We supply chromatography columns and pumps to laboratories, and our customers still change tubes under the column by hand.
We want a benchtop fraction collector to sell beside them: a machine that leads the column's outflow into one tube after another.

1. It serves 120 tubes in one rack that lifts out from the front, and changes tube by time, volume or counted drops. Between runs the outflow goes to waste through silicone hose of 8 mm outside and 5 mm bore.
2. Our stock tubes have round bottoms, are 12 to 15 mm or 18 mm in diameter, and 105 to 180 mm long. Filled, all 120 weigh up to 7 kg. At any tube length the drops fall no more than 60 mm to the tube's mouth.
3. The change to the next tube takes no more than 0.15 s.
4. The outlet carries 0.1 kg of tubing and accessories. The sample line is 2 mm outside and 1 mm inside, and may see water at 3 bar.
5. It fits a bench space 340 mm wide and 440 mm deep, and is never higher than 450 mm, whatever its setting. Without tubes it weighs no more than 9 kg, so that one person can carry it.
6. People lean on such machines: a hand pressing down with 60 N on the front edge must leave no lasting bend.
7. It runs on 230 V mains and draws no more than 23 W. It has a 9-pin RS-232C port and contacts for detector, start, end, count and markers.
8. It stands on wet benches and in cold rooms down to 4 °C.
9. Our technicians can replace any drive belt with hand tools.
10. We expect to sell 600 a year. It is a middle-priced product: cost matters, but not before reliability.

**Design reasoning**

**What the tubes and the hand ask for**

Tube lengths differ by 75 mm, yet the drop may fall only 60 mm, so the outlet's height must be adjustable. I plan on 0.1 s for a change of tube. At a pitch of 19.2 mm that means 4 × 0.0192 / 0.1² = 7.7 m/s² and a peak of 384 mm/s. What sizes the posts and arms is the hand, 60 N at the far front.

**The tubes stand still**

A carousel of six rings holds 126 tubes within 250 mm, but every step would jerk up to 7 kg of open tubes. A rack that slides under a fixed outlet needs its own 275 mm plus 173 mm of travel, or 448 mm in a 340 mm space. So the outlet moves in x and y over ten columns and twelve rows.

The openings are 18.3 mm, which leaves ribs of 0.9 mm between them. Cooling by 16 K shrinks a polypropylene opening by about 0.04 mm, so an 18.1 mm tube still passes. Snap-in holders with six fingers centre tubes of 12 to 15 mm.

**A head that hangs from the back**

A gantry with front legs would be stiffer, but all its corners would have to rise together, and the legs would flank the rack's way out. I choose a column at the back with two cantilevered arms. The whole head rises 70 mm on two stainless posts, 16 mm outside and 12 mm inside.

The hand acts 345 mm ahead of the posts: 60 × 0.345 = 20.7 N m, or 10.4 N m per post. With a section modulus of 275 mm³ that is 38 MPa. The machine doesn't tip either: the hand is 31 mm ahead of the front feet, and its 1.9 N m is balanced by 69 N of weight only 27 mm behind them.

Each arm is a 1.2 mm stainless channel, open downward so that it shields its guide rod and belt. Its web reaches down the side of the chassis to two pins 74 mm apart, which take 30 × 343 / 74 = 139 N each.

**Height by a dial**

A clamped column would drop the head when it is loosened. A Tr10 × 2 screw in a bronze nut has a lead angle of 4°, below the friction angle of about 7°, so it holds the height without a brake. Mitre gears bring its drive out to a 44 mm dial low on the right. The price is 35 turns for the full stroke. A beam that isn't parked would come down on long tubes, and glass ones can break. So a polyester label of 60 × 20 mm, glued to the shell above the dial, says to park the beam before lowering the head.

A hard 1 N m turn against a stop gives about 620 N. Two collars on the screw take it, so it loads only screw, collar and nut. Each collar's M3 cross screw works in double shear: 620 / (2 × 5.03) = 62 MPa.

**Two belts, one shaft**

A beam driven at one end would skew on rods 250 mm apart. One NEMA 17 stepper therefore turns a cross shaft that drives a 2 mm pitch belt in each arm. A 2 mm lead screw would have to turn at 12,000 rev/min for 400 mm/s.

- Beam: about 0.7 kg with payload, by estimate, needs 5.4 N to accelerate. I allow 15 N with friction and cable. The motor gives 0.15 N m / 6.37 mm = 23.5 N running.
- Carriage: about 0.15 kg needs 1.2 N. I allow 4 N; a NEMA 14 stepper gives 0.035 / 0.00637 = 5.5 N.

The carriage motor rides on the beam. Its 90 g costs 0.7 N, which is cheaper than leading a second belt round the arms. Pulleys of 20 teeth give 40 mm a turn and 0.2 mm a full step. The travels of 250 and 188 mm cover the 240 and 173 mm from the waste position to the farthest tube.

The beam is folded from one blank of 2.5 mm aluminium, hangers included. Acetal sliders run on 8 mm rods and the acetal carriage on 6 mm rods.

**Outlet, drops and waste**

The sample line ends in a 1/4-28 fitting that seals on a PTFE nozzle. At 3 bar the 5.5 mm port sees only 0.3 × 23.8 = 7 N.

A drop sensor on the carriage would need a moving cable. Instead, an infrared emitter and receiver look along the whole beam, 25 mm under the nozzle's tip, through black hoods. The light path of about 229 mm from diode to diode is long for a small drop; I accept that and must test it.

With the beam parked in a recess of the column, the nozzle stands over a drain trough behind the rack. The trough's floor falls to a barbed spigot for the waste hose. With the head down, the motor housing clears the trough by only 1.2 mm.

**Folded, turned or moulded**

At 600 a year, structural sheet is cut by laser and bent, which needs no dedicated tools. Shafts, bushes and collars are turned. The tube holders come to 72,000 a year and are clearly moulded.

Rack, drain and housings are moulded too, in polypropylene where liquid lands and flame-retardant ABS round the electrics. Their moulds weigh heavily on 600 sets, but ledges, bosses and seats come with the shot. They ask for even walls, mostly 2 to 2.4 mm, and for draft. The arm covers have one section throughout, so they are extruded and sawn.

**Leads that move**

Mains stays in the fixed inner column, with a bought 25 W, 24 V supply. One sheathed cable crosses the lift in a hanging loop. Two ribbons and an earth lead roll in a gutter in the left arm's cover to a board on the beam. The sample tube lies in two hooks on the inner side of the same arm.

**Building and service**

The base is built up first, with lift screw, inner column and posts. The head is assembled apart; the beam is built on the bench and hung under its sliders. The head is then lowered over the posts and the screw turned into its nut. Upper collar, dial, console, rear panel and rack follow.

To slacken the belts, the idlers move in by 4 mm in the arms and by 3 mm on the beam. The cross shaft is parted under a coupling, and the motor's closed belt, 1.4 mm thick, passes through the 3 mm gap.

**Check against the brief**

1. 120 tubes, lift-out rack, waste: met, with 10 × 12 places, 36 mm over 180 mm tubes as the rack lifts out, and a 6.6 mm barb in the 5 mm hose. Change by time, volume and drops: to be tested with the firmware.
2. Tubes: sizes and fall met; protection from being struck missed. The lowest part that passes over the tubes clears a 180 mm tube by at least 4 mm with the head up. The fall is about 46 mm at most if the user sets the height. Nothing senses tube length, so long tubes under a lowered head will be struck, and glass ones can break and cut the user. The label above the dial only helps while the head is lowered by hand. I won't release the collector until a sensor stops both drives before a tube is struck, and the model doesn't have that sensor yet. Where it looks has to be worked out: from the drives' 400 mm/s the beam takes 0.4² / (2 × 7.7) = 10.4 mm to stop, and the drop sensor's light, 10.5 mm above the lowest part, would miss tubes that end in between. The floor under 7 kg: to be tested.
3. 0.15 s: met by calculation, with 0.1 s planned, if the firmware serves the rows to and fro, since a return takes 0.5 s; to be confirmed with the 0.1 kg payload.
4. Payload: met on drive force, 4 of 5.5 N. Sample line: met by a ferrule for 2 mm tube. Seal at 3 bar: to be tested.
5. Space: met without plugs, at 303 mm wide over the dial and 391 mm deep; 335 mm high lowered and 405 mm raised. Whether plugs and cables fit in the 49 mm left behind is to be tested. Mass: met. The design mass is 7 kg; my sum of the pieces is nearer 7.8 kg and must be weighed.
6. 60 N hand: to be tested. Posts and arms have ample strength (38 and about 20 MPa; 304 yields at about 205), but I estimate first yield at a relief corner of the chassis at about 62 N, and in the base pan at about 71 N. That is hardly any margin, so gussets or thicker sheet must strengthen both before release.
7. Ports and 230 V: met by a D-sub 9, 12 poles for five pairs of contacts and a 100 to 240 V supply. 23 W: to be tested, since the supply could deliver more; the motor currents must be worked out and capped.
8. Wet bench and 4 °C: tube fit met at nominal size, but the moulding's tolerance must stay within the 0.16 mm left. The mains inlet sits 27 mm up; splashes, condensation and the guides' free running in the cold are to be tested.
9. Belts: each can be slackened at a slotted idler or motor foot; the change itself is to be tested.
10. Cost: not costed; the moulds are the main risk and need quotes first. Reliability: not shown; belts, guides and rolling leads need a life test.

There is no lid switch or emergency button. Pause and end switch the drives off, and the beam can push with 40 N at its peak. Whether that can injure a hand has to be worked out before release; if it can, the motor's current must be lowered or the open front and sides guarded, since a lid switch wouldn't notice a hand that reaches in there.

design.py (build123d, millimetres) builds the pieces and their assembly, and ends with product, the parts list, where each made piece names the folder of its shop programs. Its other words: bodies: what moves as one, the first standing still; joins: how the copies of a body hold; joints: a tree, each at 0 in the pose drawn; holds_by: the pair that keeps a setting, or hand, or load; stops: copies that meet at the end of a range; couples: gears, screws, belts and cables; cables: drawn only; order: each copy with the way it comes from, and how far; show: about six seconds of the product at work; carries: the load of its use; yearly: how many are made in a year; spec: the ratings, loads, sizes and flows of such a product; aside: pushed off its place meanwhile; drives: what moves each axis; tools: tool points with their payload. Part 1 of 4:

FILE: design.py
"""Benchtop X-Y fraction collector for 120 tubes: a hand-cranked lift, a beam and a nozzle carriage."""

import math
from functools import cache

from build123d import *


# ---------------------------------------------------------------- sizes
# Datum: the bench, the middle plane and the column's front face.
THIN, THICK, HEAVY = 1.2, 1.5, 2.5  # sheet gauges; every bend has an inner radius of one thickness
WALL, PP_WALL = 2.4, 2.0  # moulded walls
DRAFT = math.tan(math.radians(0.6))
PITCH_OF = {2: 0.4, 3: 0.5, 4: 0.7, 5: 0.8}
CLEAR = {3: 3.4, 4: 4.5, 5: 5.5}
CLINCH_HOLE = {3: 4.2, 4: 5.4}
PIN_GRIP = 0.05  # grooved pins in plastics; their holes are so much smaller
PILOT, BOSS_D = 2.3, 6.0  # for 2.9 mm tapping screws
SIDES = (-1, 1)

# Base
FOOT_D, FOOT_H, FOOT_WEB = 20, 9, 4
FOOT_X, FOOT_FRONT, REAR_FOOT_X, FOOT_BACK = 116, -266, 106, 62
BASE_X, BASE_FRONT, BASE_BACK, BASE_TOP = 134.5, -282.5, 83, 21
BASE_LIP_X = BASE_X - 6  # the sides are folded in to here, and carry the arms' overhang to the front feet
FLOOR = FOOT_H + THIN
TRIM_T, TRIM_PAD_X, TRIM_RISE, TRIM_BLOCK = 3, 104, 1.5, 28
TRIM_RIBS, TRIM_RIB_PITCH = 40, 6.6
SILL_X, SILL_Y, SILL_T = (102, 132), (8, 78.5), 8  # flat bars that lead the column's moment into the pan's sides
SILL_TOP = FLOOR + SILL_T
COLUMN_SCREWS, SILL_SCREWS = [(118.5, y) for y in (16, 56, 70)], [(127, y) for y in (12, 63, 74.5)]  # on the right side

# Rack and drain
RACK_W, RACK_D, RACK_Y, RACK_TOP, RACK_R = 275, 248, -161.5, 98, 3
RACK_LID_T, FIELD_W, FIELD_D, FIELD_SINK = 3, 212, 236, 0.6
COLUMNS, ROWS, TUBE_PITCH, OPENING = 10, 12, 19.2, 18.3  # the openings pass 18.1 mm tubes
TUB_LEDGE = BASE_TOP + 0.3
WELL_W, WELL_D, DECK = 200, 234, 7  # the tub's floor sinks into the base
SEAT_TIP, SEAT_FLOOR = 5, 1.5  # a 45 degree seat centres the foot of each tube; the tub stands on the seats
RACK_CONE_X, RACK_CONE_D, RACK_CONE_TIP, RACK_CONE_H = 116, 13, 3, 11  # two cones find the rack from 5 mm aside
RACK_CONE_FOOT, RACK_CONE_THREAD, SOCKET_PLAY, SOCKET_SLOT = TUB_LEDGE + 1.5 - FLOOR, 10, 0.2, 3
GRID_RIB, GRID_RIB_TIP, GRID_DEPTH = 0.9, 0.7, 11  # ribs between all openings
TONGUE_X, TONGUE_Y, TONGUE_W, TONGUE_T, TONGUE_L = 116, 4.5 * TUBE_PITCH, 14, 1.6, 18  # four tongues snap the lid into hollow towers in the tub
CATCH, CATCH_DEPTH, CATCH_ANGLE = 0.8, 13.5, 50  # the barb's height, where it catches under the lid, and its ramp; about 11 N frees a corner
TOWER, TOWER_TAPER, TOWER_SLOT = (18, 26), 0.06, (3.5, TONGUE_W + 1.5)  # the room in a tower, and the slot in its top
HOLDER_RIM, HOLDER_LENGTH, HOLDER_MOUTH, HOLDER_TIP, FINGERS = 18.8, 26, 15.4, 11.2, 6  # grips tubes of 12 to 15 mm
HOLDER_LEAD_IN = 17
HOLDER_KNEE, HOLDER_KNEE_DEPTH = 14.2, 15  # the fingers lean in more steeply below a knee, so that the widest tube too bears on their tips
HOLDER_WAIST = 17.2  # across the ring between its nibs; this leaves it room in the opening to spring oval
HOLDER_TURN = 45  # the nibs lie in the corners between the lid's ribs
HOLDER_GROOVE, HOLDER_NIB = RACK_LID_T - FIELD_SINK + 0.1, (4, 0.45, 0.8)  # two snap nibs: width, height and the run of the ramp that lets go at about 24 N
DRAIN_W, DRAIN_D, DRAIN_Y, DRAIN_TOP = 272, 33, -18.5, 125.5
DRAIN_FLOOR, DRAIN_FALL, SPIGOT_X, SPIGOT_D, SPIGOT_END = 12, 4, -70, 5.4, -16  # for hose of 5 mm bore
SPIGOT_ROOT, SPIGOT_BARB, SPIGOT_TIP = 7.3, (6.6, 4), 4.6  # the hose goes over the barb, up to the root; the barb's diameter and length
HOSE_D, HOSE_BORE, HOSE_END, HOSE_GRIP, HOSE_CLAMP = 8, 5, -22, 7.6, (5, 0.5)  # clamp and saddle squeeze the hose to HOSE_GRIP; the clamp's band: wide, thick
SADDLE_AT, SADDLE_REACH, SADDLE_T = (-18, 28), 9, 0.6  # under the pan, it takes a pull on the hose
SADDLE_SCREWS = [(SADDLE_AT[0] + s * SADDLE_REACH, SADDLE_AT[1]) for s in SIDES]
STAND_TAB_X, STAND_TAB_W, STAND_TAB_H, HOSE_HOLE, HOSE_SLOT = 100, 12, 2.4, 18, (44, 14)
STAND_SCREWS, STAND_LUG_H = [(s * 116, -21.6) for s in SIDES], 9.5  # from the stand's middle
DRAIN_HOOK_X, DRAIN_HOOK_Y, DRAIN_HOOK, DRAIN_BARB = 120, 10.5, (12, 1.2), 0.95  # two hooks hold the drain down with 10 N or more each
DRAIN_HOOK_TIP, DRAIN_PLAY = 4.2, (0.5, 0.2)  # the hooks' reach under the drain; its play on the stand's step along x and y

# Column shell and console
WIDTH, COLUMN_D, SHELL_BOTTOM, SKIRT_WALL, SKIRT_H = 286, 84, 22, 3.6, 60
SHELL_X = WIDTH / 2 - COLUMN_D * DRAFT
RECESS_D, RECESS_LOW, RECESS_HIGH = 26.5, 124, 217
SEAM_FRONT, SEAM_BACK, CONSOLE_Z, SLOPE, FACE = 266.5, 321, 284, 37, 84.5
DISPLAY_X, DISPLAY_S, BEZEL, WINDOW, BEZEL_H = -45.5, 40.5, (158, 48), (132, 39), 8.5
MODULE, MODULE_HOLES = (180, 65), (176, 54)  # 240 x 64 dot module
KEYPAD, KEYPAD_T, TAIL = (277, 77), 0.5, (88, 12)
KEYS = [(64.5, 55, 12, 11), (64.5, 27, 12, 11), (50.5, 41, 13, 11), (78.5, 41, 13, 11), (98.5, 59, 20, 10),
        (122.5, 59, 20, 10), (98.5, 41, 20, 10), (122.5, 41, 20, 10), (110.5, 23, 44, 10)]  # x, along the slope, width, height
LUG_X, LUG_TIP, LUG_SCREW_Z, LOCATOR_Y = (-115, 0, 115), 304, 314, 16
PANEL_Y = COLUMN_D - THICK
SERIAL_X, TERMINAL_X, PORT_Z, SERIAL_HOLES, TERMINAL_HOLES = 45, -48, 170, 25, 56

# Lift
LIFT = 70
POST_D, POST_BORE, POST_X, POST_Y = 16, 12, 92, 48  # tubes; a 60 N hand on the front bar bends them by 1.2 mm there
POST_BUSH_D, POST_BUSH_NOSE, POST_BUSH_BODY, POST_BUSH_GROOVE = 19, 3.8, (21, 8), 18
SHAFT_Y, DIAL_Z = 62, 42  # lift screw, dial shaft and cross shaft lie in one plane
DIAL_D, DIAL_H, DIAL_X, DIAL_RIBS, DIAL_HUB, DIAL_SEAT, DIAL_SCREW = 44, 14, 145, 36, 17, 8.2, 4.5
DIAL_SHAFT_D = 10
DIAL_LABEL, DIAL_LABEL_AT = (60, 20, 0.2), (44, 80)  # on the shell's right side, above the dial: wide, high, thick; its middle in y and z
INNER_X, INNER_FRONT, INNER_BACK, INNER_TOP = 127.5, 6, 79, 119
INLET_X, INLET_Z, INLET_CUT, INLET_SCREW_X, INLET_SCREW_Z = -50, 42, (47, 27.5), 117.5, (31, 100)
SUPPLY, SUPPLY_X, SUPPLY_Z, SUPPLY_HOLES = (78, 51, 28), -62, 82, 55
EARTH_AT, BOND_AT, COLUMN_EARTH_AT = (-40, 82), (-16, 82), (4, 60)  # the inlet's earth has the first stud to itself
TOOTHED_WASHER, LUG, LUG_BARREL = (8, 4.3, 0.5), (8, 4.3, 0.8), (3.6, 6, 12)  # outside, bore, thick; the barrel's diameter, from and to
# A sheathed cable hangs in a loop in the inner column, between a clip on its front wall and a gland on the chassis.
LIFT_CABLE_D, LIFT_LOOP_Z, GLAND_AT, GLAND_D, GROMMET_HOLE = 5.5, 61, (62, 53), 12, 25
LIFT_CLIP, LIFT_CLIP_AT = (5.3, 1, 9, 8, 4), (25, 100)  # every P-clip: bore, thickness, reach, width, screw
BUSH_D, BUSH_L, BUSH_FLANGE, BUSH_FLANGE_T, BUSH_GROOVE = 14, 12, 18, 2, 12
LEAD_D, LEAD, NUT_D, NUT_L, NUT_FLANGE, NUT_FLANGE_T, NUT_SCREW_X = 10, 2, 18, 15, 34, 4, 13  # ISO 2904 Tr10 x 2
LEAD_CREST = 0.25  # clearance at the crests: the screw's root is 7.5 across, and the nut's 7H tap cuts to 10.5
JOURNAL_D, GEAR_SEAT_D, SCREW_END, THREAD_FROM, SCREW_TOP = 6, 8, 8, 121, 224
LOWER_COLLAR, UPPER_COLLAR, COLLAR_L, COLLAR_SCREW = (10.1, 16), (7, 14), 15, 10.5  # the lift's stops: bore and outside; the cross screw counts from the stop face
COLLAR_ROOM = 2  # their holes in column and chassis are so much wider
CAP_D, CAP_H, CAP_SCREW_X, THRUST = 32, 8, 12.8, (6, 19, 6)  # 626 bearing: bore, outside, width
GEAR_TEETH, GEAR_MODULE, GEAR_BACK, GEAR_FRONT, GEAR_SCREW = 20, 1, 21, 7, 17.5  # the last three from the apex
DIAL_BRACKET_X = GEAR_BACK + 0.05 + BUSH_FLANGE_T
DIAL_BRACKET_HOLES = [(DIAL_BRACKET_X + 13, SHAFT_Y + s * 7) for s in SIDES]
DIAL_SHAFT_END = DIAL_X + DIAL_SEAT
DRAG_GAP = 0.7  # for a curved washer, which presses with 14 N here; its 0.03 N m of drag steadies the dial
DRAG_WASHER, DRAG_FREE = (10.5, 16, 0.25), 1.5  # bore, outside, stock; free height
DIAL_CLIP = (INNER_X + BUSH_FLANGE_T + DRAG_GAP, 1.05)  # every clip groove: where it starts, and its width

# Lifting chassis
CHASSIS_X, WEB_Y, SHELF_LOW, SHELF_HIGH, SHELF_BACK, EAR_TOP = 110, 35, 122, 215.5, 80, 262
POST_TOP = SHELF_HIGH - THICK + POST_BUSH_NOSE + LIFT + 0.7
CORNER_X, CORNER_TAB = CHASSIS_X - THICK - 0.25, (58, 76, 16)  # tabs tie the lift nut's shelf to the sides: from, to, high
CORNER_SCREW = (sum(CORNER_TAB[:2]) / 2, SHELF_LOW + 10.5)
SHELL_SCREWS = [(s * 76, z) for s in SIDES for z in (136, 201)]
PANEL_SCREWS = [(s * 120, z) for s in SIDES for z in (136, 200)]
BOARD, BOARD_Z, BOARD_T, BOARD_R, STANDOFF = (136, 78), 169, 1.6, 1, 8
BOARD_HOLES = [(i * (BOARD[0] / 2 - 4.5), j * (BOARD[1] / 2 - 4.5)) for i in SIDES for j in SIDES]
SOCKETS = {"power": (-52, -30), "y motor": (36, 33), "beam": (52, 22), "y home": (-54, 33), "display": (-30, 22),
           "backlight": (-54, 21.5), "keypad": (-36, 33), "serial": (-26, -32), "terminal": (42, -32)}  # on the main board
CHASSIS_EARTH_AT, CABLE_WINDOW_X, CABLE_WINDOW = (76, 168), 45, (48, 20)

# Arms, front bar and lid
ARM_IN, ARM_OUT, ARM_LOW, ARM_TOP, ARM_FRONT, ARM_BACK = CHASSIS_X, 139.6, 215, 262, -296.8, 80
LEDGE, COVER_IN, LIP_X, LIP_LOW, FLANGE_BACK = 259.5, 117.7, 136, 250.5, 50.5
ARM_TAIL, ARM_TAIL_LOW, ARM_SCREW_AT = (39, 78), 168, (70, 178)  # the web reaches down the chassis' side
ARM_PINS, ARM_PIN_D, ARM_PIN_L, ARM_PIN_SEAT = [(46, z) for z in (176, 250)], 5, 8, 5.5  # they level the arm and bear its moment
ARM_PIN_HEAD = (7.2, 0.4)
# The lower pin's hole leaves room for the pins' distance, and is set back so that its loaded flank keeps the arm level
ARM_PIN_WIDE = 5.2
ARM_PIN_HOLES = [(d, y + (d - ARM_PIN_D) / 2, z) for d, (y, z) in zip((ARM_PIN_WIDE, ARM_PIN_D), ARM_PINS)]
# A flat tie joins the arms' top flanges inside the shell, and takes their moment under a push from the side
TIE_X, TIE_BAND, TIE_SCREW_X, TIE_SCREW_Y = 130.5, (9, 37), 124.5, (18.5, 44.5)
TIE_GAP, TIE_BRIDGE, TIE_SHOULDER = (-47, -4), (53, 65), 8  # it passes behind the Y motor
COVER_INSIDE, COVER_PLAY, COVER_HOOK = ARM_OUT - 2.1, 0.2, (1.8, 6.5)  # the cover's slot fits the lip with this play; its hook: thick, high
COVER_PEG, COVER_PEG_Z, COVER_PEG_L = (1.8, 8), 226, 4  # pegs on shell and front bar hold the foot of each cover out
COVER_PEG_X = COVER_INSIDE - 0.1 - COVER_PEG[0] / 2
GUTTER_X, GUTTER_FLOOR, GUTTER_RIM = 131.9, 1.6, (1.2, 4)  # the cover's lower edge carries the rolling cable
BAR_FRONT, BAR_BACK, BAR_LOW, BAR_X, CROWN, BAR_LEDGE = -303, -297, 245, 140.5, 2.3, -292
LID_T, LID_FRONT, NIB_X, NIB_W, LID_TAB_X = 2, -298.5, 48, 5, (-66, -22, 22, 66)
TUBE_D, TUBE_NOTCH_X, TUBE_NOTCH_Y, TUBE_NOTCH_W = 2, -103, -142, 4  # the sample tube, 2 x 1 mm, and its way in through the lid
HOOK_Y, HOOK_Z, HOOK_WIRE, HOOK_REACH, HOOK_BEND, HOOK_THREAD = (-126, -98), 250, 2, 7, 3, (-3.4, 0.8)

# Beam drive
Y_TRAVEL, Y_ROD_D, Y_ROD_X, Y_ROD_Z, ROD_SEAT = 250, 8, 125, 230.5, 10
BLOCK, BLOCK_SCREWS, BLOCK_LUG_SCREW = (20, 34, 14), (16, 28), 22  # the holes count from the rod's end of the block
BUMPER_T, Y_BUMPER, X_BUMPER = 4, (12, 7.7), (9, 5.8)  # stretched over the rods
BELT_SQUEEZE = 0.2  # the clamps press the rubber teeth by this much
BELT_W, BELT_T, PULLEY_D, PULLEY_FLANGE, PULLEY_BELT, PULLEY_SCREW, PULLEY_L = 6, 1.4, 12.2, 16, 4.5, 12.5, 16  # GT2, 20 teeth
DEGREES_PER_MM = 360 / (20 * 2)
BELT_TIPS = PULLEY_D / 2 - 0.75  # the teeth sink into the wheels
BELT_BACK = BELT_TIPS + BELT_T
BELT_OFF_WALL, IDLER_L, SLEEVE_D, SLEEVE_COLLAR_D = 5.5, 8.5, 5, 7
SLEEVE_COLLAR = BELT_OFF_WALL - IDLER_L / 2
SLEEVE_L = SLEEVE_COLLAR + IDLER_L + 0.1
Y_SLOT, X_SLOT = (4, 2), (3, 1)  # how far an idler moves to slacken its belt, and to tighten it
BELT_X, BELT_Z, Y_SPAN, MOTOR_SPAN = ARM_IN + THIN + BELT_OFF_WALL, 249, 335, 35
Y_IDLER_Y, Y_MOTOR_Y, Y_MOTOR_X = SHAFT_Y - Y_SPAN, SHAFT_Y - MOTOR_SPAN, -10
Y_MOTOR, X_MOTOR, MOTOR_PILOT, SHAFT_D = (42.3, 34, 31, 24), (35.2, 20, 26, 18), 22, 5  # NEMA 17, NEMA 14: square, length, holes, shaft
MOTOR_PULLEY_X, MOTOR_FOOT_HOLES = Y_MOTOR_X + 5, [(Y_MOTOR_X - 12, y) for y in (54, 71)]
CROSS_BEARING, CROSS_FLANGE, CROSS_END = (8, 16, 5), (18, 1.1), 129  # F688 bearing: bore, outside, width
CROSS_D = CROSS_BEARING[0]
# The shaft is parted under a sleeve; with that slid aside, the motor's belt is changed through the gap.
COUPLING, COUPLING_X, COUPLING_SCREW, SHAFT_GAP = (16, 24), 70, 7, 3
CROSS_SHAFT, STUB_SHAFT = (-CROSS_END, COUPLING_X - SHAFT_GAP / 2), (COUPLING_X + SHAFT_GAP / 2, CROSS_END)
CROSS_HUB, MOTOR_HUB = (CROSS_D, 16, 4), (SHAFT_D, 12, 3)  # pulleys: bore, hub, length of the set screws
CROSS_SEAT = CROSS_BEARING[1] - 0.01
SLIDER_IN, SLIDER_OUT, SLIDER_LOW, SLIDER_L = 112.5, 131, 216, 40
SLIDER_REBATE = (128, 224.5)  # the rolling cable passes here, inside the gutter
BELT_SEAT, BELT_GAP = BELT_Z - BELT_BACK, BELT_T - BELT_SQUEEZE
CLAMP_SCREW_X, CLAMP_SCREW_Y, FLAG_X, FLAG_H = 123.5, 10, 131, 9.8
HANGER_SCREW_X, HANGER_SCREW_Z = (116.6, 123.8), 220
GUSSET_W, GUSSET_LOW, GUSSET_SCREW_Z, GUSSET_THREAD = 7.2, 196, (200, 210), 12  # a block under each slider backs the hanger down to its flange
ARM_CLIP, CLIP_AT, CLIP_THREAD = (3.2, 0.8, 7, 6, 3), (15, 238), 8  # P-clips grip both ends of the rolling cable; one sits on the left slider
SWITCH, Y_SWITCH_Y = (8, 8, 9), 35.5  # slotted optical switch: across the slot, along it, high; it trips 3 mm before the bumper

# Beam and carriage
BEAM_FRONT, BEAM_BACK, BEAM_LOW, BEAM_TOP, BEAM_LEFT = -4, 24, 131.5, 163, -104
BEAM_IN = BEAM_FRONT + HEAVY
SLIDER_Y = BEAM_IN + SLIDER_L / 2
FRONT_BLOCK_Y, BACK_BLOCK_Y = BEAM_IN - Y_TRAVEL - BUMPER_T, BEAM_IN + SLIDER_L + BUMPER_T
HANGER_IN, HANGER_OUT, HANGER_TOP, HANGER_FLANGE_TOP, BEAM_RELIEF = 120, 136, 224.3, ARM_LOW - 1.5, 4
HANGER_WIDE, HANGER_NECK, BACK_WALL_END = HANGER_SCREW_X[0] - GUSSET_W / 2, SLIDER_REBATE[0], 110  # the hanger's head clears the cover's gutter by 3.9
MARK_D, MARK_DEPTH, MARK_Z = 2.5, 0.2, 136  # a mark on the beam for each column of tubes; they are drilled dimples
DUCT, DUCT_X, DUCT_Y, DUCT_WALL = (6, 4), (-114, 127), 5.2, 0.7  # carries the emitter's lead under the beam's top, clear of belt and carriage
LEAD_CLIP, LEAD_CLIP_Z = (6, 3), (140, 152)  # two clips take that lead round the idler: square, high
X_MOTOR_X, X_BELT_Z, X_SPAN = -122.8, 146.8, 244
X_IDLER_X = X_MOTOR_X + X_SPAN
X_RANGE, X_ROD_D, X_ROD_Y, X_ROD_Z = (-5, 183), 6, 16.3, (138, 155.6)
END_BLOCK_X, END_BLOCK, END_SCREW_X, SWITCH_GROOVE = -98.5, (14, 11.5, 26), (-108.2, -102.2), (SWITCH[0] + 0.1, 1)  # the belt goes in between block and pulley
HOUSING, HOUSING_FRONT, HOUSING_WALL, HOUSING_SCREW_Y, HOUSING_CROWN = 40.2, -36, 1.8, 9, 1.2
LEAD_OUTLET = (6, 4, 2)  # the grommet on a motor's rear cap: wide, long, proud
HOUSING_RIDGE, HOUSING_RIDGE_X = (18.8, 2.6, 51), -3.6  # wide, high, long; under the arm it leads the motor's wires round the hanger
HOUSING_TAB_X = X_MOTOR_X - HOUSING / 2 + HOUSING_WALL + 0.2  # the housing's drafted wall bears on this tab
EMITTER_X, EMITTER_FRONT, EMITTER_Z = (115.2, 135.2), -32, (133.5, 151)
EMITTER_WAY_X, EMITTER_PIN_X, EMITTER_PIN = 126.5, 118.2, (3, 8)
LEAD_BUSH = (7, 4.5, HEAVY)  # takes the emitter's lead and plug through the beam: outside, bore, length
LIGHT_Z, HOOD_D, HOOD_L, HOOD_COLLAR = 138, 6, 10, (7.5, 0.6)  # the light barrier that counts drops looks through two black hoods
DIODE, DIODE_RIM, DIODE_LEGS = (3, 4.3), (3.8, 1), 3  # T-1 package: dome, rim and the sleeved legs
NOZZLE_X, NOZZLE_Y = -(COLUMNS - 1) / 2 * TUBE_PITCH, -27.5
CARRIAGE_X = END_BLOCK_X + BUMPER_T - X_RANGE[0]
CARRIAGE_L = HANGER_OUT - HEAVY - BUMPER_T - X_RANGE[1] - CARRIAGE_X
CARRIAGE_Y, CARRIAGE_Z, GRIP_L, GRIP_TOP = (0.5, 11.6, 20.8), (130, 158), 17, 150.8  # front, step, back; low, high
X_BELT_SEAT = X_BELT_Z - BELT_BACK
GRIP_SCREWS, GRIP_SCREW_Y, GRIP_NOTCH, FLAG_PIN, FLAG_PIN_SEAT = (4, 13), 9.1, (3.2, 8), (2, 20), 4
GRIP_NOTCHES = [(x, GRIP_SCREW_Y + (GRIP_NOTCH[1] - GRIP_NOTCH[0]) / 2) for x in GRIP_SCREWS]
BRACKET_W, BRACKET_GAP, SHELF_Z, COUNTERSINK = 17, 1.2, 155, 6.8
HEAD, HEAD_FRONT, HEAD_SCREWS = (16.5, 21, 21), -7.5, [(s * 3.3, 9.5) for s in SIDES]  # nozzle block, about the nozzle's axis
GLASS_D, GLASS_L, SIGHT_W = 8, 14.5, 7
GLASS_SCREW, GLASS_SCREW_Z = (2, 5), 9.5  # a nylon screw in the block's right side steadies the glass
FITTING_D, FITTING_PITCH = 6.35, 25.4 / 28  # 1/4-28 UNF flat-bottom port, for the sample tube's nut and ferrule
PORT_BOSS, PORT_DRILL, PORT_FLOOR = (10, 3), 5.5, 16.5
PORT_TOP = HEAD[2] + PORT_BOSS[1]
BEAM_BOARD, BEAM_BOARD_AT, BEAM_BOARD_HOLE, BEAM_STANDOFF = (18, 44), (13, 191), 17, 5
BEAM_BOARD_HOLES = [(0, s * BEAM_BOARD_HOLE) for s in SIDES]
BOARD_COVER_IN, BOARD_COVER_LIP, BOARD_COVER_SCREWS = 120.5, 15.5, [(18.3, z) for z in (183, 199)]  # closes the left hanger round the board
BEAM_SOCKETS = {"ribbon": (0, 9.5), "motor": (-3.8, -2.5), "home": (4.4, -2.5), "receiver": (-3.8, -9), "emitter": (4.4, -9)}

X, Y, Z = Vector(1, 0, 0), Vector(0, 1, 0), Vector(0, 0, 1)
ADD, CUT, KEEP = Mode.ADD, Mode.SUBTRACT, Mode.INTERSECT
STANDING = (Align.CENTER, Align.CENTER, Align.MIN)
CONSOLE = Plane((0, 0, CONSOLE_Z), X, Z.rotate(Axis.X, SLOPE))
TUBES = [((i - (COLUMNS - 1) / 2) * TUBE_PITCH, (j - (ROWS - 1) / 2) * TUBE_PITCH) for j in range(ROWS) for i in range(COLUMNS)]
MODULE_SCREWS = [(DISPLAY_X + i * MODULE_HOLES[0] / 2, DISPLAY_S + j * MODULE_HOLES[1] / 2) for i in SIDES for j in SIDES]


# ---------------------------------------------------------------- features, added to the piece that is being built
def at(point, way=Z, x=None):
    """A place whose z points along way."""
    return Location(Plane(point, x if x is not None else Y if abs(way.X) > 0.9 else X, way))


def square(side):
    return [(i * side / 2, j * side / 2) for i in SIDES for j in SIDES]


def across(y):
    """An upright sketch plane at y, drawn in x and z; it extrudes toward the front."""
    return Plane.XZ.offset(-y)


def slab(xs, ys, zs, mode=ADD):
    with Locations((min(xs), min(ys), min(zs))):
        Box(*(abs(b - a) for a, b in (xs, ys, zs)), align=Align.MIN, mode=mode)


def prism(plane, outline, length, mode=ADD, r=0):
    with BuildSketch(plane) as sketch:
        Polygon(*outline, align=None)
        if r:
            fillet(sketch.vertices(), r)
    extrude(sketch.sketch, length, dir=plane.z_dir, mode=mode)


def pad(plane, centres, size, length, r, mode=ADD):
    """Rounded rectangles, extruded."""
    with BuildSketch(plane) as sketch:
        with Locations(*centres):
            if 2 * r < min(size):
                RectangleRounded(*size, r)
            else:
                SlotOverall(max(size), min(size), rotation=90 * (size[1] > size[0]))
    extrude(sketch.sketch, length, dir=plane.z_dir, mode=mode)


def drafted(plane, centre, size, length, r=0, mode=ADD, slope=DRAFT, edge=0):
    """A block that narrows with draft as it leaves the plane; edge rounds its far end."""
    ends = []
    for offset in (0, length):
        shrink = slope * abs(offset)
        with BuildSketch(plane.offset(offset)) as sketch:
            with Locations(centre):
                if r:
                    RectangleRounded(size[0] - 2 * shrink, size[1] - 2 * shrink, r)
                else:
                    Rectangle(size[0] - 2 * shrink, size[1] - 2 * shrink)
        ends.append(sketch.sketch.face())
    block = loft(ends, ruled=True, mode=Mode.PRIVATE)
    add(block.fillet(edge, block.faces().sort_by_distance(ends[1].center())[0].edges()) if edge else block, mode=mode)


def revolved(profile, mode=ADD):
    """A profile of (radius, z), turned about z."""
    with BuildSketch(Plane.XZ) as sketch:
        Polygon(*profile, align=None)
    revolve(sketch.sketch.face(), Axis.Z, mode=mode)


def holes(d, points, way, depth, mode=CUT):
    with Locations(*[at(point, way) for point in points]):
        Cylinder(d / 2, depth, align=STANDING, mode=mode)


def drilled(d, points, way, depth):
    """Blind holes that end in the drill's point."""
    holes(d, points, way, depth)
    with Locations(*[at(Vector(point) + way * depth, way) for point in points]):
        Cone(d / 2, 0, 0.3 * d, align=STANDING, mode=CUT)


def tapped(d, points, way, depth):
    """Blind threads, drilled three pitches deeper."""
    holes(d, points, way, depth)
    drilled(d - PITCH_OF[d], points, way, depth + 3 * PITCH_OF[d])


def lead_in(d, points, way, size=0.4):
    with Locations(*[at(point, way) for point in points]):
        Cone(d / 2 + size, d / 2 - 0.2, size + 0.2, align=STANDING, mode=CUT)


def bosses(d, points, way, height, mode=ADD):
    """Round moulded posts, or cored holes, with draft."""
    with Locations(*[at(point, way) for point in points]):
        Cone(d / 2, d / 2 - 1.5 * DRAFT * height, height, align=STANDING, mode=mode)


def flange(start, end, inward, up, height, t):
    """A right-angled bend whose outer corner runs from start to end, and its leg along up."""
    start, end = Vector(start), Vector(end)
    with BuildSketch(Plane(start, inward, inward.cross(up))) as sketch:
        with Locations((2 * t, 2 * t)):
            Circle(2 * t)
            Circle(t, mode=CUT)
        Rectangle(2 * t, 2 * t, align=Align.MIN, mode=KEEP)
        with Locations((0, 2 * t)):
            Rectangle(t, height - 2 * t, align=Align.MIN)
    extrude(sketch.sketch, (end - start).length, dir=(end - start).normalized())


def grooves(points, lean, height):
    """Upright vee grooves that lean with the draft: each is (place at the foot, direction into the wall)."""
    faces = []
    for place, inward in points:
        with BuildSketch(Plane(place, inward, Z)) as sketch:
            Polygon((0.6, 0), (-0.4, 1), (-0.4, -1), align=None)
        faces.append(extrude(sketch.sketch, height, dir=Z + inward * lean, mode=Mode.PRIVATE))
    add(faces, mode=CUT)


def seam(y):
    """Height of the seam between shell and console."""
    return SEAM_FRONT + (SEAM_BACK - SEAM_FRONT) * y / COLUMN_D


def on_console(y, z):
    """A point of the side view, along the console's slope and off its face."""
    point = CONSOLE.to_local_coords(Vector(0, y, z))
    return point.Y, point.Z


# ---------------------------------------------------------------- base, rack and drain
def make_base_pan():
    t, front, side, back = THIN, BASE_FRONT + TRIM_T + 0.2, BASE_X - 2 * THIN, BASE_BACK - 2 * THIN
    with BuildPart() as pan:
        slab((-side, side), (front, back), (FOOT_H, FLOOR))
        for s in SIDES:
            flange((s * BASE_X, front, FOOT_H), (s * BASE_X, back - t, FOOT_H), -s * X, Z, BASE_TOP - FOOT_H - 2 * t, t)
            flange((s * BASE_X, front, BASE_TOP), (s * BASE_X, back - t, BASE_TOP), -Z, -s * X, BASE_X - BASE_LIP_X, t)
        flange((t - side, BASE_BACK, FOOT_H), (side - t, BASE_BACK, FOOT_H), -Y, Z, BASE_TOP - FOOT_H, t)
        holes(2 * t, [(s * side, back, FOOT_H) for s in SIDES], Z, t)  # corner reliefs
        # Fixings and the way for the drain hose
        fixings = [(FOOT_X, FOOT_FRONT), (REAR_FOOT_X, FOOT_BACK), (RACK_CONE_X, RACK_Y), *COLUMN_SCREWS, *SILL_SCREWS]
        holes(CLEAR[4], [(s * x, y, FOOT_H) for s in SIDES for x, y in fixings], Z, t)
        holes(CLEAR[5], [(s * POST_X, POST_Y, FOOT_H) for s in SIDES], Z, t)
        holes(CLEAR[3], [(x, y, FOOT_H) for x, y in DIAL_BRACKET_HOLES + [(s * CAP_SCREW_X, SHAFT_Y) for s in SIDES]], Z, t)
        holes(CLINCH_HOLE[3], [(x, y, FOOT_H) for x, y in SADDLE_SCREWS], Z, t)
        holes(15, [(0, SHAFT_Y, FOOT_H)], Z, t)
        holes(CLEAR[3], [(x, DRAIN_Y + y, FOOT_H) for x, y in STAND_SCREWS], Z, t)
        pad(Plane.XY.offset(FOOT_H), [(SPIGOT_X + 14, DRAIN_Y)], HOSE_SLOT, t, HOSE_SLOT[1] / 2, CUT)
        pad(Plane.XY.offset(FOOT_H), [(s * STAND_TAB_X, DRAIN_Y - DRAIN_D / 2 + 0.4) for s in SIDES], (STAND_TAB_W + 0.8, 2.6), t, 0.3, CUT)
    return pan.part


SILL_THREADS = [*SILL_SCREWS, (REAR_FOOT_X, FOOT_BACK)]


def make_sill():
    # Lies on the pan under each foot of the column; turned over, it serves the left side
    with BuildPart() as sill:
        slab(SILL_X, SILL_Y, (0, SILL_T))
        holes(CLEAR[4], [(x, y, 0) for x, y in COLUMN_SCREWS], Z, SILL_T)
        holes(4, [(x, y, 0) for x, y in SILL_THREADS], Z, SILL_T)
    return sill.part


def make_rack_locator():
    r, top = RACK_CONE_D / 2, RACK_CONE_FOOT + RACK_CONE_H
    with BuildPart() as locator:
        revolved([(0, 0), (r, 0), (r, RACK_CONE_FOOT), (RACK_CONE_TIP / 2, top), (0, top)])
        tapped(4, [(0, 0, 0)], Z, RACK_CONE_THREAD)
    return locator.part


@cache
def trim_body():
    height, x0, x1 = BASE_TOP - FOOT_H, TRIM_PAD_X, BASE_LIP_X - 0.8
    with BuildPart() as trim:
        drafted(Plane.XY, (0, TRIM_T / 2), (2 * BASE_X, TRIM_T), height, r=1)
        for s in SIDES:
            drafted(Plane.XY, (s * (x0 + x1) / 2, 1.5 + TRIM_BLOCK / 2), (x1 - x0, TRIM_BLOCK), height, r=1)
        grooves([(((i - (TRIM_RIBS - 1) / 2) * TRIM_RIB_PITCH, 0, -0.5), Y) for i in range(TRIM_RIBS)], DRAFT, height + 1)
        ramp = [(TRIM_T - 1.6, height), (TRIM_T, height - 3), (TRIM_T + 1, height - 3), (TRIM_T + 1, height)]
        prism(Plane.YZ.offset(1 - x0), ramp, 2 * x0 - 2, CUT)  # leads the rack's floor in
    return trim.part


def make_base_trim():
    """The ribbed front of the base; its corner blocks take the front feet's screws."""
    height, x0, x1 = BASE_TOP - FOOT_H, TRIM_PAD_X, BASE_LIP_X - 0.8
    screws = [(s * FOOT_X, FOOT_FRONT - BASE_FRONT) for s in SIDES]
    with BuildPart() as trim:
        add(trim_body())
        for s in SIDES:
            drafted(Plane.XY, (s * (x0 + x1) / 2, 1.4 + TRIM_BLOCK / 2), (x1 - x0 - 4, TRIM_BLOCK - 3.8), height - 2, r=1, mode=CUT, edge=0.6)
        slab((-BASE_X, BASE_X), (TRIM_T + 0.1, 40), (0, THIN), CUT)  # room for the pan
        prism(across(TRIM_T + 0.05), [(-x0 + 1, 0), (x0 - 1, 0), (x0 - 2.5, TRIM_RISE), (-x0 + 2.5, TRIM_RISE)], 5, CUT)
        bosses(7.8, [(x, y, height - 2) for x, y in screws], -Z, height - 2 - THIN)
        bosses(3.2, [(x, y, THIN) for x, y in screws], Z, 9.2, CUT)
    return trim.part


TUB_H = RACK_TOP - RACK_LID_T - FLOOR
TONGUES = [(i, j * TONGUE_Y) for i in SIDES for j in SIDES]  # left or right, and y
CATCH_RUN = CATCH / math.tan(math.radians(CATCH_ANGLE))


def cone_socket(x, slot, wall):
    """Cuts the room for a rack locator, or with wall that of the hump over it."""
    grown = 2 * (SOCKET_PLAY + 1.1 * wall)
    levels = [(TUB_LEDGE - FLOOR - 1, RACK_CONE_D + grown + 0.1), (RACK_CONE_FOOT + wall / 2, RACK_CONE_D + grown), (RACK_CONE_FOOT + RACK_CONE_H + 0.5 + wall, RACK_CONE_TIP + grown - wall / 2)]
    sections = []
    for z, d in levels:
        with BuildSketch(Plane.XY.offset(z)) as sketch:
            with Locations((x, 0)):
                if slot:
                    SlotCenterToCenter(slot, d)
                else:
                    Circle(d / 2)
        sections.append(sketch.sketch.face())
    loft(sections, ruled=True, mode=CUT)


@cache
def tub_body(wall=0.0):
    """The tub's outside, or with wall its inside; the origin is under the middle of its floor."""
    ledge, deck, floor = TUB_LEDGE - FLOOR + wall, DECK - PP_WALL + wall, SEAT_FLOOR * wall / PP_WALL
    tip = SEAT_TIP / 2 + (PP_WALL - wall) * math.sqrt(2) - (SEAT_FLOOR - floor)
    with BuildPart() as tub:
        drafted(Plane.XY.offset(TUB_H), (0, 0), (RACK_W - 2 * wall, RACK_D - 2 * wall), ledge - TUB_H, r=RACK_R - wall, edge=2.4 - wall)
        drafted(Plane.XY.offset(ledge), (0, 0), (WELL_W - 2 * wall, WELL_D - 2 * wall), deck - ledge, r=RACK_R - wall, edge=2.4 - wall)
        cone_socket(-RACK_CONE_X, 0, wall)
        cone_socket(RACK_CONE_X, SOCKET_SLOT, wall)  # a slot lets the tub shrink and grow
        for s, y in TONGUES:
            drafted(Plane.XY.offset(ledge - 1), (s * (TONGUE_X - 0.5), y), [side + 2 * wall for side in TOWER], TUB_H - CATCH_DEPTH + wall - ledge + 1, r=1 + wall, mode=CUT, slope=TOWER_TAPER)
        with Locations(*[(x, y, floor) for x, y in TUBES]):
            Cone(tip, tip + deck - floor, deck - floor, align=STANDING)
    return tub.part


def make_rack_tub():
    slots = [(s * (TONGUE_X + 0.1 - TOWER_SLOT[0] / 2), y) for s, y in TONGUES]
    with BuildPart() as tub:
        add(tub_body())
        add(tub_body(PP_WALL), mode=CUT)
        pad(Plane.XY.offset(TUB_H - CATCH_DEPTH), slots, TOWER_SLOT, PP_WALL, 0.5, CUT)
    return tub.part


@cache
def rack_lid_body():
    with BuildPart() as lid:
        drafted(Plane.XY, (0, 0), (RACK_W - 0.6, RACK_D - 0.6), RACK_LID_T, r=RACK_R)
        fillet(lid.faces().sort_by(Axis.Z)[-1].edges(), 1.2)
        pad(Plane.XY.offset(RACK_LID_T), [(0, 0)], (FIELD_W, FIELD_D), -FIELD_SINK, 1, CUT)
    return lid.part


def make_rack_lid():
    skirt, ramp = (RACK_W - 2 * PP_WALL - 0.5, RACK_D - 2 * PP_WALL - 0.5), CATCH_DEPTH - 0.1
    barb = [(TONGUE_X - 0.5, ramp), (TONGUE_X, ramp), (TONGUE_X + CATCH, ramp + CATCH_RUN), (TONGUE_X + CATCH, ramp + CATCH_RUN + 0.5), (TONGUE_X - 0.5, TONGUE_L)]
    with BuildPart() as under:  # skirt, tongues and ribs
        drafted(Plane.XY, (0, 0), skirt, -GRID_DEPTH, r=2, slope=2 * DRAFT)
        drafted(Plane.XY.offset(-GRID_DEPTH), (0, 0), (skirt[0] - 3, skirt[1] - 3), GRID_DEPTH, r=1, mode=CUT, slope=2 * DRAFT)
        for s, y in TONGUES:
            drafted(Plane.XY.offset(-GRID_DEPTH), (s * skirt[0] / 2, y), (6, TONGUE_W + 1), GRID_DEPTH, mode=CUT)  # lets the barb's slide through
            drafted(Plane.XY, (s * (TONGUE_X - TONGUE_T / 2), y), (TONGUE_T, TONGUE_W), -TONGUE_L)
            prism(across(y + TONGUE_W / 2 - 0.5), [(s * x, -depth) for x, depth in barb], TONGUE_W - 1)
        for size, pitch, count in (((GRID_RIB, skirt[1] - 1.6), (TUBE_PITCH, 0), (COLUMNS + 1, 1)), ((skirt[0] - 1.6, GRID_RIB), (0, TUBE_PITCH), (1, ROWS + 1))):
            with BuildPart(mode=Mode.PRIVATE) as rib:
                drafted(Plane.XY, (0, 0), size, -GRID_DEPTH, slope=(GRID_RIB - GRID_RIB_TIP) / 2 / GRID_DEPTH)
            with GridLocations(*pitch, *count):
                add(rib.part)
    with BuildPart() as lid:
        add(rack_lid_body())
        holes(OPENING, [(x, y, 0) for x, y in TUBES], Z, RACK_LID_T)
        add(under.part)
    return lid.part


FINGER_INSIDE = [(HOLDER_TIP / 2, -HOLDER_LENGTH), (HOLDER_KNEE / 2, -HOLDER_KNEE_DEPTH), (HOLDER_MOUTH / 2, -4)]
HOLDER_INSIDE = FINGER_INSIDE + [(HOLDER_MOUTH / 2 + 0.08, 0.2), (HOLDER_LEAD_IN / 2, 0.8)]


def make_tube_holder():
    """A ring that springs oval to snap into the rack lid and out again, with six fingers that centre the tube."""
    seat, rim, neck, (width, height, run) = OPENING / 2 - 0.1, HOLDER_RIM / 2, HOLDER_MOUTH / 2 + 1, HOLDER_NIB
    with BuildPart() as nibs:
        revolved([(neck - 0.5, -HOLDER_GROOVE), (seat, -HOLDER_GROOVE), (seat + height, -HOLDER_GROOVE - run), (neck - 0.2, -4.4), (neck - 0.5, -4.4)])
        slab((-width / 2, width / 2), (-OPENING, OPENING), (-5, 0), KEEP)
    with BuildPart() as holder:
        revolved(HOLDER_INSIDE + [(rim, 0.8), (rim, 0), (seat, 0), (seat, -HOLDER_GROOVE - run)] + [(r + 1, z) for r, z in reversed(FINGER_INSIDE)])
        with BuildSketch() as reliefs:
            with BuildLine():
                end = seat * math.cos(math.radians(45))
                ThreePointArc((end, -end), (HOLDER_WAIST / 2, 0), (end, end))
                Polyline((end, end), (rim, rim), (rim, -rim), (end, -end))
            make_face()
            mirror(about=Plane.YZ)
        extrude(reliefs.sketch, 6, dir=-Z, mode=CUT)
        add(nibs.part)
        for k in range(FINGERS // 2):
            slit = [(-1, -HOLDER_LENGTH), (1, -HOLDER_LENGTH), (0.7, -4.5), (-0.7, -4.5)]
            prism(Plane.XZ.rotated((0, 0, 360 * k / FINGERS - HOLDER_TURN)).offset(-10), slit, 20, CUT)
    return holder.part


@cache
def drain_room():
    """The trough's inside: its floor falls toward the spigot."""
    height = DRAIN_TOP - RACK_TOP
    with BuildPart() as room:
        drafted(Plane.XY.offset(height), (0, 0), (DRAIN_W - 2 * PP_WALL, DRAIN_D - 2 * PP_WALL), -height, r=1)
        prism(across(DRAIN_D), drain_floor(0) + [(DRAIN_W, -1), (-DRAIN_W, -1)], 2 * DRAIN_D, CUT)
    return room.part


def drain_floor(drop):
    fall = DRAIN_FALL / (DRAIN_W / 2 - SPIGOT_X)
    return [(x, DRAIN_FLOOR - DRAIN_FALL + fall * abs(x - SPIGOT_X) - drop + 2) for x in (-DRAIN_W, SPIGOT_X, DRAIN_W)]


@cache
def spigot_bore():
    top = drain_floor(0)[1][1] + 1
    with BuildPart() as bore:
        bosses(3.7, [(SPIGOT_X, 0, top)], -Z, top - SPIGOT_END)
    return bore.part


@cache
def skirt_room():
    with BuildPart() as room:
        drafted(Plane.XY, (0, 0), (DRAIN_W - 2 * PP_WALL, DRAIN_D - 2 * PP_WALL), DRAIN_TOP - RACK_TOP, r=1)
        for s in SIDES:  # gaps behind the hooks
            drafted(across(DRAIN_D / 2), (s * DRAIN_HOOK_X, 0), (DRAIN_HOOK[0] + 3, 2 * DRAIN_FLOOR + 2), 4)
        prism(across(DRAIN_D), drain_floor(PP_WALL) + [(DRAIN_W, 40), (-DRAIN_W, 40)], 2 * DRAIN_D, CUT)
    return room.part


def make_drain():
    height, low, (width, t), y = DRAIN_TOP - RACK_TOP, drain_floor(PP_WALL)[1][1], DRAIN_HOOK, DRAIN_HOOK_Y
    barb = [(y - 0.5, -0.1), (y, -0.1), (y + DRAIN_BARB, -0.1 - DRAIN_BARB), (y + DRAIN_BARB, -1.5), (y - 0.5, -DRAIN_HOOK_TIP)]
    shoulder = SPIGOT_END + SPIGOT_BARB[1]
    with BuildPart() as spigot:
        bosses(SPIGOT_ROOT, [(0, 0, low + 1)], -Z, low + 1)
        revolved([(0, 0), (SPIGOT_D / 2, 0), (SPIGOT_D / 2, shoulder), (SPIGOT_BARB[0] / 2, shoulder), (SPIGOT_TIP / 2, SPIGOT_END), (0, SPIGOT_END)])
    with BuildPart() as drain:
        drafted(Plane.XY.offset(height), (0, 0), (DRAIN_W, DRAIN_D), -height, r=2.5)
        add(skirt_room(), mode=CUT)
        with Locations((SPIGOT_X, 0)):
            add(spigot.part)
        for s in SIDES:
            drafted(Plane.XY.offset(DRAIN_FLOOR), (s * DRAIN_HOOK_X, y - t / 2), (width, t + 0.2), -DRAIN_FLOOR - DRAIN_HOOK_TIP)
            prism(Plane.YZ.offset(s * DRAIN_HOOK_X - width / 2 + 0.5), barb, width - 1)
        add([drain_room(), spigot_bore()], mode=CUT)
    return drain.part


STAND_H = RACK_TOP - FLOOR
STAND = (DRAIN_W + 1.2, DRAIN_D + 1.2)
STAND_STEP = (DRAIN_W - 2 * PP_WALL - DRAIN_PLAY[0], DRAIN_D - 2 * PP_WALL - DRAIN_PLAY[1])


@cache
def stand_body():
    with BuildPart() as stand:
        drafted(Plane.XY, (0, 0), STAND, STAND_H, r=2.5)
        drafted(Plane.XY.offset(STAND_H), (0, 0), STAND_STEP, 2, r=1)
        bosses(BOSS_D + 0.3, [(x, y, 0) for x, y in STAND_SCREWS], Z, STAND_LUG_H)
        for x, y in STAND_SCREWS:
            drafted(Plane.XY, (x, y + 3), (1.6, 5), STAND_LUG_H - 1)
    return stand.part


def make_drain_stand():
    # Stands behind the rack and carries the drain
    with BuildPart() as stand:
        add(stand_body())
        drafted(Plane.XY, (0, 0), (STAND[0] - 2 * PP_WALL, STAND[1] - 2 * PP_WALL), STAND_H - PP_WALL, r=0.8, mode=CUT, edge=0.6)
        drafted(Plane.XY.offset(STAND_H - PP_WALL), (0, 0), (DRAIN_W - 4 * PP_WALL - 0.5, DRAIN_D - 4 * PP_WALL - 0.5), PP_WALL, r=0.8, mode=CUT, edge=0.6)
        holes(HOSE_HOLE, [(SPIGOT_X, 0, STAND_H)], Z, 3)
        bosses(PILOT + 0.1, [(x, y, 0) for x, y in STAND_SCREWS], Z, STAND_LUG_H - 1.6, CUT)
        pad(Plane.XY.offset(STAND_H), [(s * DRAIN_HOOK_X, DRAIN_HOOK_Y - 1.4) for s in SIDES], (DRAIN_HOOK[0] + 1.5, 3), 3, 0.3, CUT)
        for s in SIDES:
            edge = BASE_LIP_X - 1
            prism(across(DRAIN_D), [(s * edge, 0), (s * 140, 0), (s * 140, TUB_LEDGE - FLOOR), (s * (edge + 0.5), TUB_LEDGE - FLOOR)], 2 * DRAIN_D, CUT)
            drafted(Plane.XY, (s * STAND_TAB_X, -STAND[1] / 2 + PP_WALL / 2), (STAND_TAB_W, PP_WALL - 0.1), -STAND_TAB_H, slope=0.1)
    return stand.part

# ---------------------------------------------------------------- column shell, console and arms
def shell_side(wall):
    """The shell's side view, or with wall that of the room in it."""
    rise, top = DRAFT * RECESS_D, 400 if wall else None
    front = [(wall, RECESS_HIGH + rise + wall), (RECESS_D + wall, RECESS_HIGH + wall), (RECESS_D + wall, RECESS_LOW - wall), (wall, RECESS_LOW - rise - wall)]
    if wall:
        return [(100, 0), (100, top), (wall, top), *front, (wall, 0)]
    return [(COLUMN_D, SHELL_BOTTOM), (COLUMN_D, SEAM_BACK), (0, SEAM_FRONT), *front, (0, SHELL_BOTTOM + DRAFT * COLUMN_D)]


def shell_plan(wall, y0, y1):
    return [(s * (SHELL_X - wall + DRAFT * y), y) for s, y in ((-1, y0), (1, y0), (1, y1), (-1, y1))]


@cache
def shell_body():
    with BuildPart() as shell:
        prism(Plane.XY, shell_plan(0, 0, COLUMN_D), 400)
        fillet(shell.edges().filter_by(Axis.Z).group_by(Axis.Y)[0], 2.5)
        prism(Plane.YZ.offset(-WIDTH), shell_side(0), 2 * WIDTH, KEEP)
        for x in LID_TAB_X:
            drafted(across(0), (x, LEDGE - 2), (3, 4), 4)
    return shell.part


def make_shell():
    with BuildPart() as room:
        prism(Plane.YZ.offset(-WIDTH), shell_side(WALL), 2 * WIDTH, r=1)
        for s in SIDES:  # windows for the arms
            drafted(across(40), (s * (ARM_IN + 17.3), (ARM_LOW + LEDGE) / 2), (40, LEDGE - ARM_LOW + 1.5), 42)
        prism(Plane.XY, shell_plan(WALL, -5, 100), 400, KEEP)
        for s in SIDES:  # the skirt is thicker round the dial's slot
            drafted(across(0), (s * (SHELL_X - SKIRT_WALL + 5), SHELL_BOTTOM), (10, 2 * SKIRT_H), -100, mode=CUT)
    with BuildPart() as shell:
        add(shell_body())
        add(room.part, mode=CUT)
        # Bosses for the chassis and the slot for the dial shaft
        bosses(BOSS_D + 0.3, [(x, RECESS_D + WALL, z) for x, z in SHELL_SCREWS], Y, WEB_Y - RECESS_D - WALL)
        bosses(PILOT + 0.1, [(x, WEB_Y, z) for x, z in SHELL_SCREWS], -Y, 7.2, CUT)
        dial_slot(CUT)
        for s in SIDES:  # a tab in each arm's window carries the peg for the cover
            drafted(across(0), (s * (COVER_PEG_X + 1.6), COVER_PEG_Z), (5.6, COVER_PEG[1] + 2), -WALL)
            drafted(across(0), (s * COVER_PEG_X, COVER_PEG_Z), COVER_PEG, COVER_PEG_L, edge=0.6)
    return shell.part


def dial_slot(mode, depth=6):
    pad(Plane.YZ.offset(SHELL_X - WALL - 1), [(SHAFT_Y, DIAL_Z - 14)], (13, 41), depth, 6.5, mode)


def console_side(wall):
    """The console's section in its own plane, or with wall that of the room in it."""
    with BuildSketch() as outline:
        Polygon(on_console(0, seam(0) + 0.2), on_console(COLUMN_D, seam(COLUMN_D) + 0.2), (FACE, 0), (0, 0), align=None)
        if wall:
            offset(amount=-wall, kind=Kind.INTERSECTION)
    corners = [Vector(v) for v in outline.vertices().sort_by(Axis.Y)]
    low, high = sorted(corners[:2], key=lambda v: v.X), sorted(corners[2:], key=lambda v: v.X)
    if wall:
        low = [b + (a - b).normalized() * 30 for a, b in zip(low, high)]
    return [(v.X, v.Y) for v in (*low, *high[::-1])]


def console_front(wall):
    top, low = WIDTH / 2 - wall - 22 * 1.5 * DRAFT, WIDTH / 2 - wall + 28 * 1.5 * DRAFT
    return [(-top, 0), (top, 0), (low, -50), (-low, -50)]


@cache
def console_body():
    with BuildPart() as console:
        prism(Plane.YZ.offset(-WIDTH), console_side(0), 2 * WIDTH)
        prism(across(120), console_front(0), 160, KEEP)
        fillet(console.edges().filter_by(lambda e: e.bounding_box().max.Z > -0.01), 2)
        pad(Plane.XY, [(0, FACE / 2)], (KEYPAD[0] + 0.4, KEYPAD[1] + 0.4), -KEYPAD_T, 1.2, CUT)
    return console.part


def make_console(drilled_lugs=True):
    with BuildPart() as room:
        prism(Plane.YZ.offset(-WIDTH), console_side(WALL), 2 * WIDTH)
        prism(across(120), console_front(WALL), 160, KEEP)
        fillet(room.faces().sort_by(Axis.Z)[-1].edges(), 0.8)
    seat = -KEYPAD_T - BEZEL_H
    with BuildPart() as console:
        add(console_body())
        add(room.part, mode=CUT)
        pad(Plane.XY, [(DISPLAY_X, DISPLAY_S)], (BEZEL[0] + 0.6, BEZEL[1] + 0.6), -WALL, 0.5, CUT)
        # Slot for the keypad's tail, bosses for the display and lugs for the rear panel
        pad(Plane.XY, [TAIL], (18, 3), -WALL, 1.5, CUT)
        bosses(BOSS_D, [(x, s, -WALL) for x, s in MODULE_SCREWS], -Z, -seat - WALL)
        bosses(PILOT + 0.1, [(x, s, seat) for x, s in MODULE_SCREWS], Z, 7.2, CUT)
        tip, root = on_console(PANEL_Y, LUG_TIP), on_console(PANEL_Y, seam(PANEL_Y) + 0.8)
        for x in LUG_X:
            with BuildPart(mode=Mode.PRIVATE) as lug:
                prism(Plane.YZ.offset(x - 4), [(tip[0] - 0.8, tip[1]), tip, root, (FACE - 1.5, -WALL + 0.4), (tip[0] - 1.4, -WALL + 0.4)], 8)
                drafted(Plane.XY, (x, FACE), (6.6, 40), -40, mode=KEEP)
            add(lug.part)
        along, under = on_console(LOCATOR_Y, seam(LOCATOR_Y) + 0.3)
        inner = SHELL_X - WALL - 0.1
        for s in SIDES:  # ribs that centre the console in the shell
            rib = [(inner - 3, 0.4 - WALL), (inner + 1.5, 0.4 - WALL), (inner + 1.5, under), (inner, under), (inner - 0.6, under - 5), (inner - 2.4, under - 5)]
            with BuildPart(mode=Mode.PRIVATE) as locator:
                prism(across(along + 2), [(s * x, n) for x, n in rib], 4)
                drafted(Plane.XY, (0, along), (2 * WIDTH, 1.8), -25, mode=KEEP)
            add(locator.part)
        if drilled_lugs:
            drilled(PILOT, [(x, *on_console(PANEL_Y, LUG_SCREW_Z)) for x in LUG_X], -Y.rotate(Axis.X, -SLOPE), 11)
    return console.part


def make_rear_panel():
    # Closes the column and carries the signal sockets
    low, top, face = SHELL_BOTTOM + 0.5, seam(PANEL_Y) - 0.2, across(COLUMN_D)
    with BuildPart() as panel:
        for wall, foot in ((SKIRT_WALL, low), (WALL, low + SKIRT_H + 1)):
            pad(face, [(0, (foot + top) / 2)], (WIDTH - 2 * wall - 0.4, top - foot), THICK, 1)
        pad(face, [(INLET_X, low)], (INLET_CUT[0] + 9, 2 * (INLET_Z + 18 - low)), THICK, 3, CUT)
        pad(face, [(SERIAL_X, PORT_Z)], (19, 11), THICK, 2, CUT)
        pad(face, [(TERMINAL_X, PORT_Z)], (48, 9), THICK, 0.8, CUT)
        pad(face, [(x, z) for x in range(-84, 85, 12) for z in (118, 280)], (3, 26), THICK, 1.5, CUT)  # vents
        screws = PANEL_SCREWS + [(x, LUG_SCREW_Z) for x in LUG_X] + port_screws()
        holes(CLEAR[3], [(x, PANEL_Y, z) for x, z in screws], Y, THICK)
    return panel.part


def port_screws():
    return [(x + s * apart / 2, PORT_Z) for x, apart in ((SERIAL_X, SERIAL_HOLES), (TERMINAL_X, TERMINAL_HOLES)) for s in SIDES]


def arm_channel(s):
    """The stainless spine of an arm; s is its side."""
    t, web = THIN, s * ARM_IN
    with BuildPart() as arm:
        slab((web, web + s * t), (ARM_FRONT, ARM_BACK), (ARM_LOW, LEDGE - 2 * t))
        slab((web, web + s * t), ARM_TAIL, (ARM_TAIL_LOW, ARM_LOW))
        flange((web, ARM_FRONT, LEDGE), (web, FLANGE_BACK, LEDGE), -Z, s * X, LIP_X - ARM_IN - 2 * t, t)
        flange((s * LIP_X, ARM_FRONT, LEDGE), (s * LIP_X, WALL, LEDGE), -s * X, -Z, LEDGE - LIP_LOW, t)  # the cover hooks over this lip
        blocks = [(FRONT_BLOCK_Y - y, Y_ROD_Z) for y in BLOCK_SCREWS] + [(BACK_BLOCK_Y + y, Y_ROD_Z) for y in BLOCK_SCREWS]
        holes(CLEAR[4], [(web, y, z) for y, z in blocks + [ARM_SCREW_AT]], s * X, t)
        for d, y, z in ARM_PIN_HOLES:
            holes(d, [(web, y, z)], s * X, t)
        # Room for the bearing, the idler's slot and a driver's way to the belt clamp
        pad(Plane.YZ.offset(web), [(SHAFT_Y, BELT_Z + 8)], (CROSS_FLANGE[0] + 1.5, CROSS_FLANGE[0] + 17.5), s * t, CROSS_FLANGE[0], CUT)
        pad(Plane.YZ.offset(web), [(Y_IDLER_Y + (Y_SLOT[0] - Y_SLOT[1]) / 2, BELT_Z)], (sum(Y_SLOT) + 3.2, 3.2), s * t, 1.6, CUT)
        holes(8, [(s * CLAMP_SCREW_X, SLIDER_Y + k * CLAMP_SCREW_Y, LEDGE) for k in SIDES], -Z, t)
        holes(CLINCH_HOLE[4], [(s * TIE_SCREW_X, y, LEDGE) for y in TIE_SCREW_Y], -Z, t)
        if s > 0:
            holes(CLEAR[3], [(FLAG_X - THICK / 2, Y_SWITCH_Y, LEDGE)], -Z, t)
        else:
            holes(HOOK_WIRE, [(web, y, HOOK_Z) for y in HOOK_Y], -X, t)
    return arm.part


def make_left_arm():
    return arm_channel(-1)


def make_right_arm():
    return arm_channel(1)


TIE_SCREWS = [(s * TIE_SCREW_X, y) for s in SIDES for y in TIE_SCREW_Y]


def make_arm_tie():
    # Its lugs reach back outside the chassis' ears; a notch clears the home switch's screw
    (front, back), (left, right), (near, far), ear = TIE_BAND, TIE_GAP, TIE_BRIDGE, CHASSIS_X + 2
    lug = [(TIE_X, front), (TIE_X, FLANGE_BACK), (ear, FLANGE_BACK), (ear, back)]
    bridge = [(right + TIE_SHOULDER + far - back, back), (right + TIE_SHOULDER, far), (left - TIE_SHOULDER, far), (left - TIE_SHOULDER - far + back, back)]
    outline = lug + bridge + [(-x, y) for x, y in lug[::-1]] + [(left, front), (left, near), (right, near), (right, front)]
    with BuildPart() as tie:
        prism(Plane.XY, outline, HEAVY, r=3)
        holes(CLEAR[4], [(x, y, 0) for x, y in TIE_SCREWS], Z, HEAVY)
        holes(7, [(TIE_X, Y_SWITCH_Y, 0)], Z, HEAVY)
    return tie.part


COVER_L = -0.1 - ARM_FRONT


def cover_section():
    """Top, outer wall, gutter and the slot that holds the cover on the channel's lip; the origin is the outer upper edge."""
    inside, hook, ridge, shelf, (t, high) = COVER_INSIDE, LIP_X - THIN - COVER_PLAY, LIP_X + COVER_PLAY, LIP_LOW - COVER_PLAY, COVER_HOOK
    edge = [(ARM_OUT - 1.2 + 1.2 * math.cos(a), ARM_TOP - 1.2 + 1.2 * math.sin(a)) for a in (k * math.pi / 8 for k in range(5))]
    floor, rim, rim_top = ARM_LOW + GUTTER_FLOOR, GUTTER_X + GUTTER_RIM[0], ARM_LOW + GUTTER_RIM[1]
    gutter = [(inside, floor), (rim, floor), (rim, rim_top), (GUTTER_X, rim_top), (GUTTER_X, ARM_LOW)]
    corners = [(COVER_IN, ARM_TOP), (COVER_IN, LEDGE), (inside, LEDGE), (inside, shelf + t), (ridge, shelf + t), (ridge, shelf), (hook, shelf),
               (hook, shelf + high), (hook - t, shelf + high), (hook - t, shelf - t), (inside, shelf - t), *gutter, (ARM_OUT, ARM_LOW), *edge]
    return [(x - ARM_OUT, z - ARM_TOP) for x, z in corners]


def make_arm_cover():
    with BuildPart() as cover:
        prism(across(COVER_L / 2), cover_section(), COVER_L)
    return cover.part


def bar_face(wall, mode):
    """The crowned front, or with wall the face behind it."""
    low, top = ARM_LOW - 3, ARM_TOP + 3
    with BuildSketch(Plane.YZ.offset(-WIDTH)) as sketch:
        with BuildLine():
            ThreePointArc((BAR_FRONT + CROWN * 1.3 + wall, low), (BAR_FRONT + wall, (low + top) / 2), (BAR_FRONT + CROWN * 1.3 + wall, top))
            Polyline((BAR_FRONT + CROWN * 1.3 + wall, top), (BAR_BACK + 5, top), (BAR_BACK + 5, low), (BAR_FRONT + CROWN * 1.3 + wall, low))
        make_face()
    extrude(sketch.sketch, 2 * WIDTH, dir=X, mode=mode)
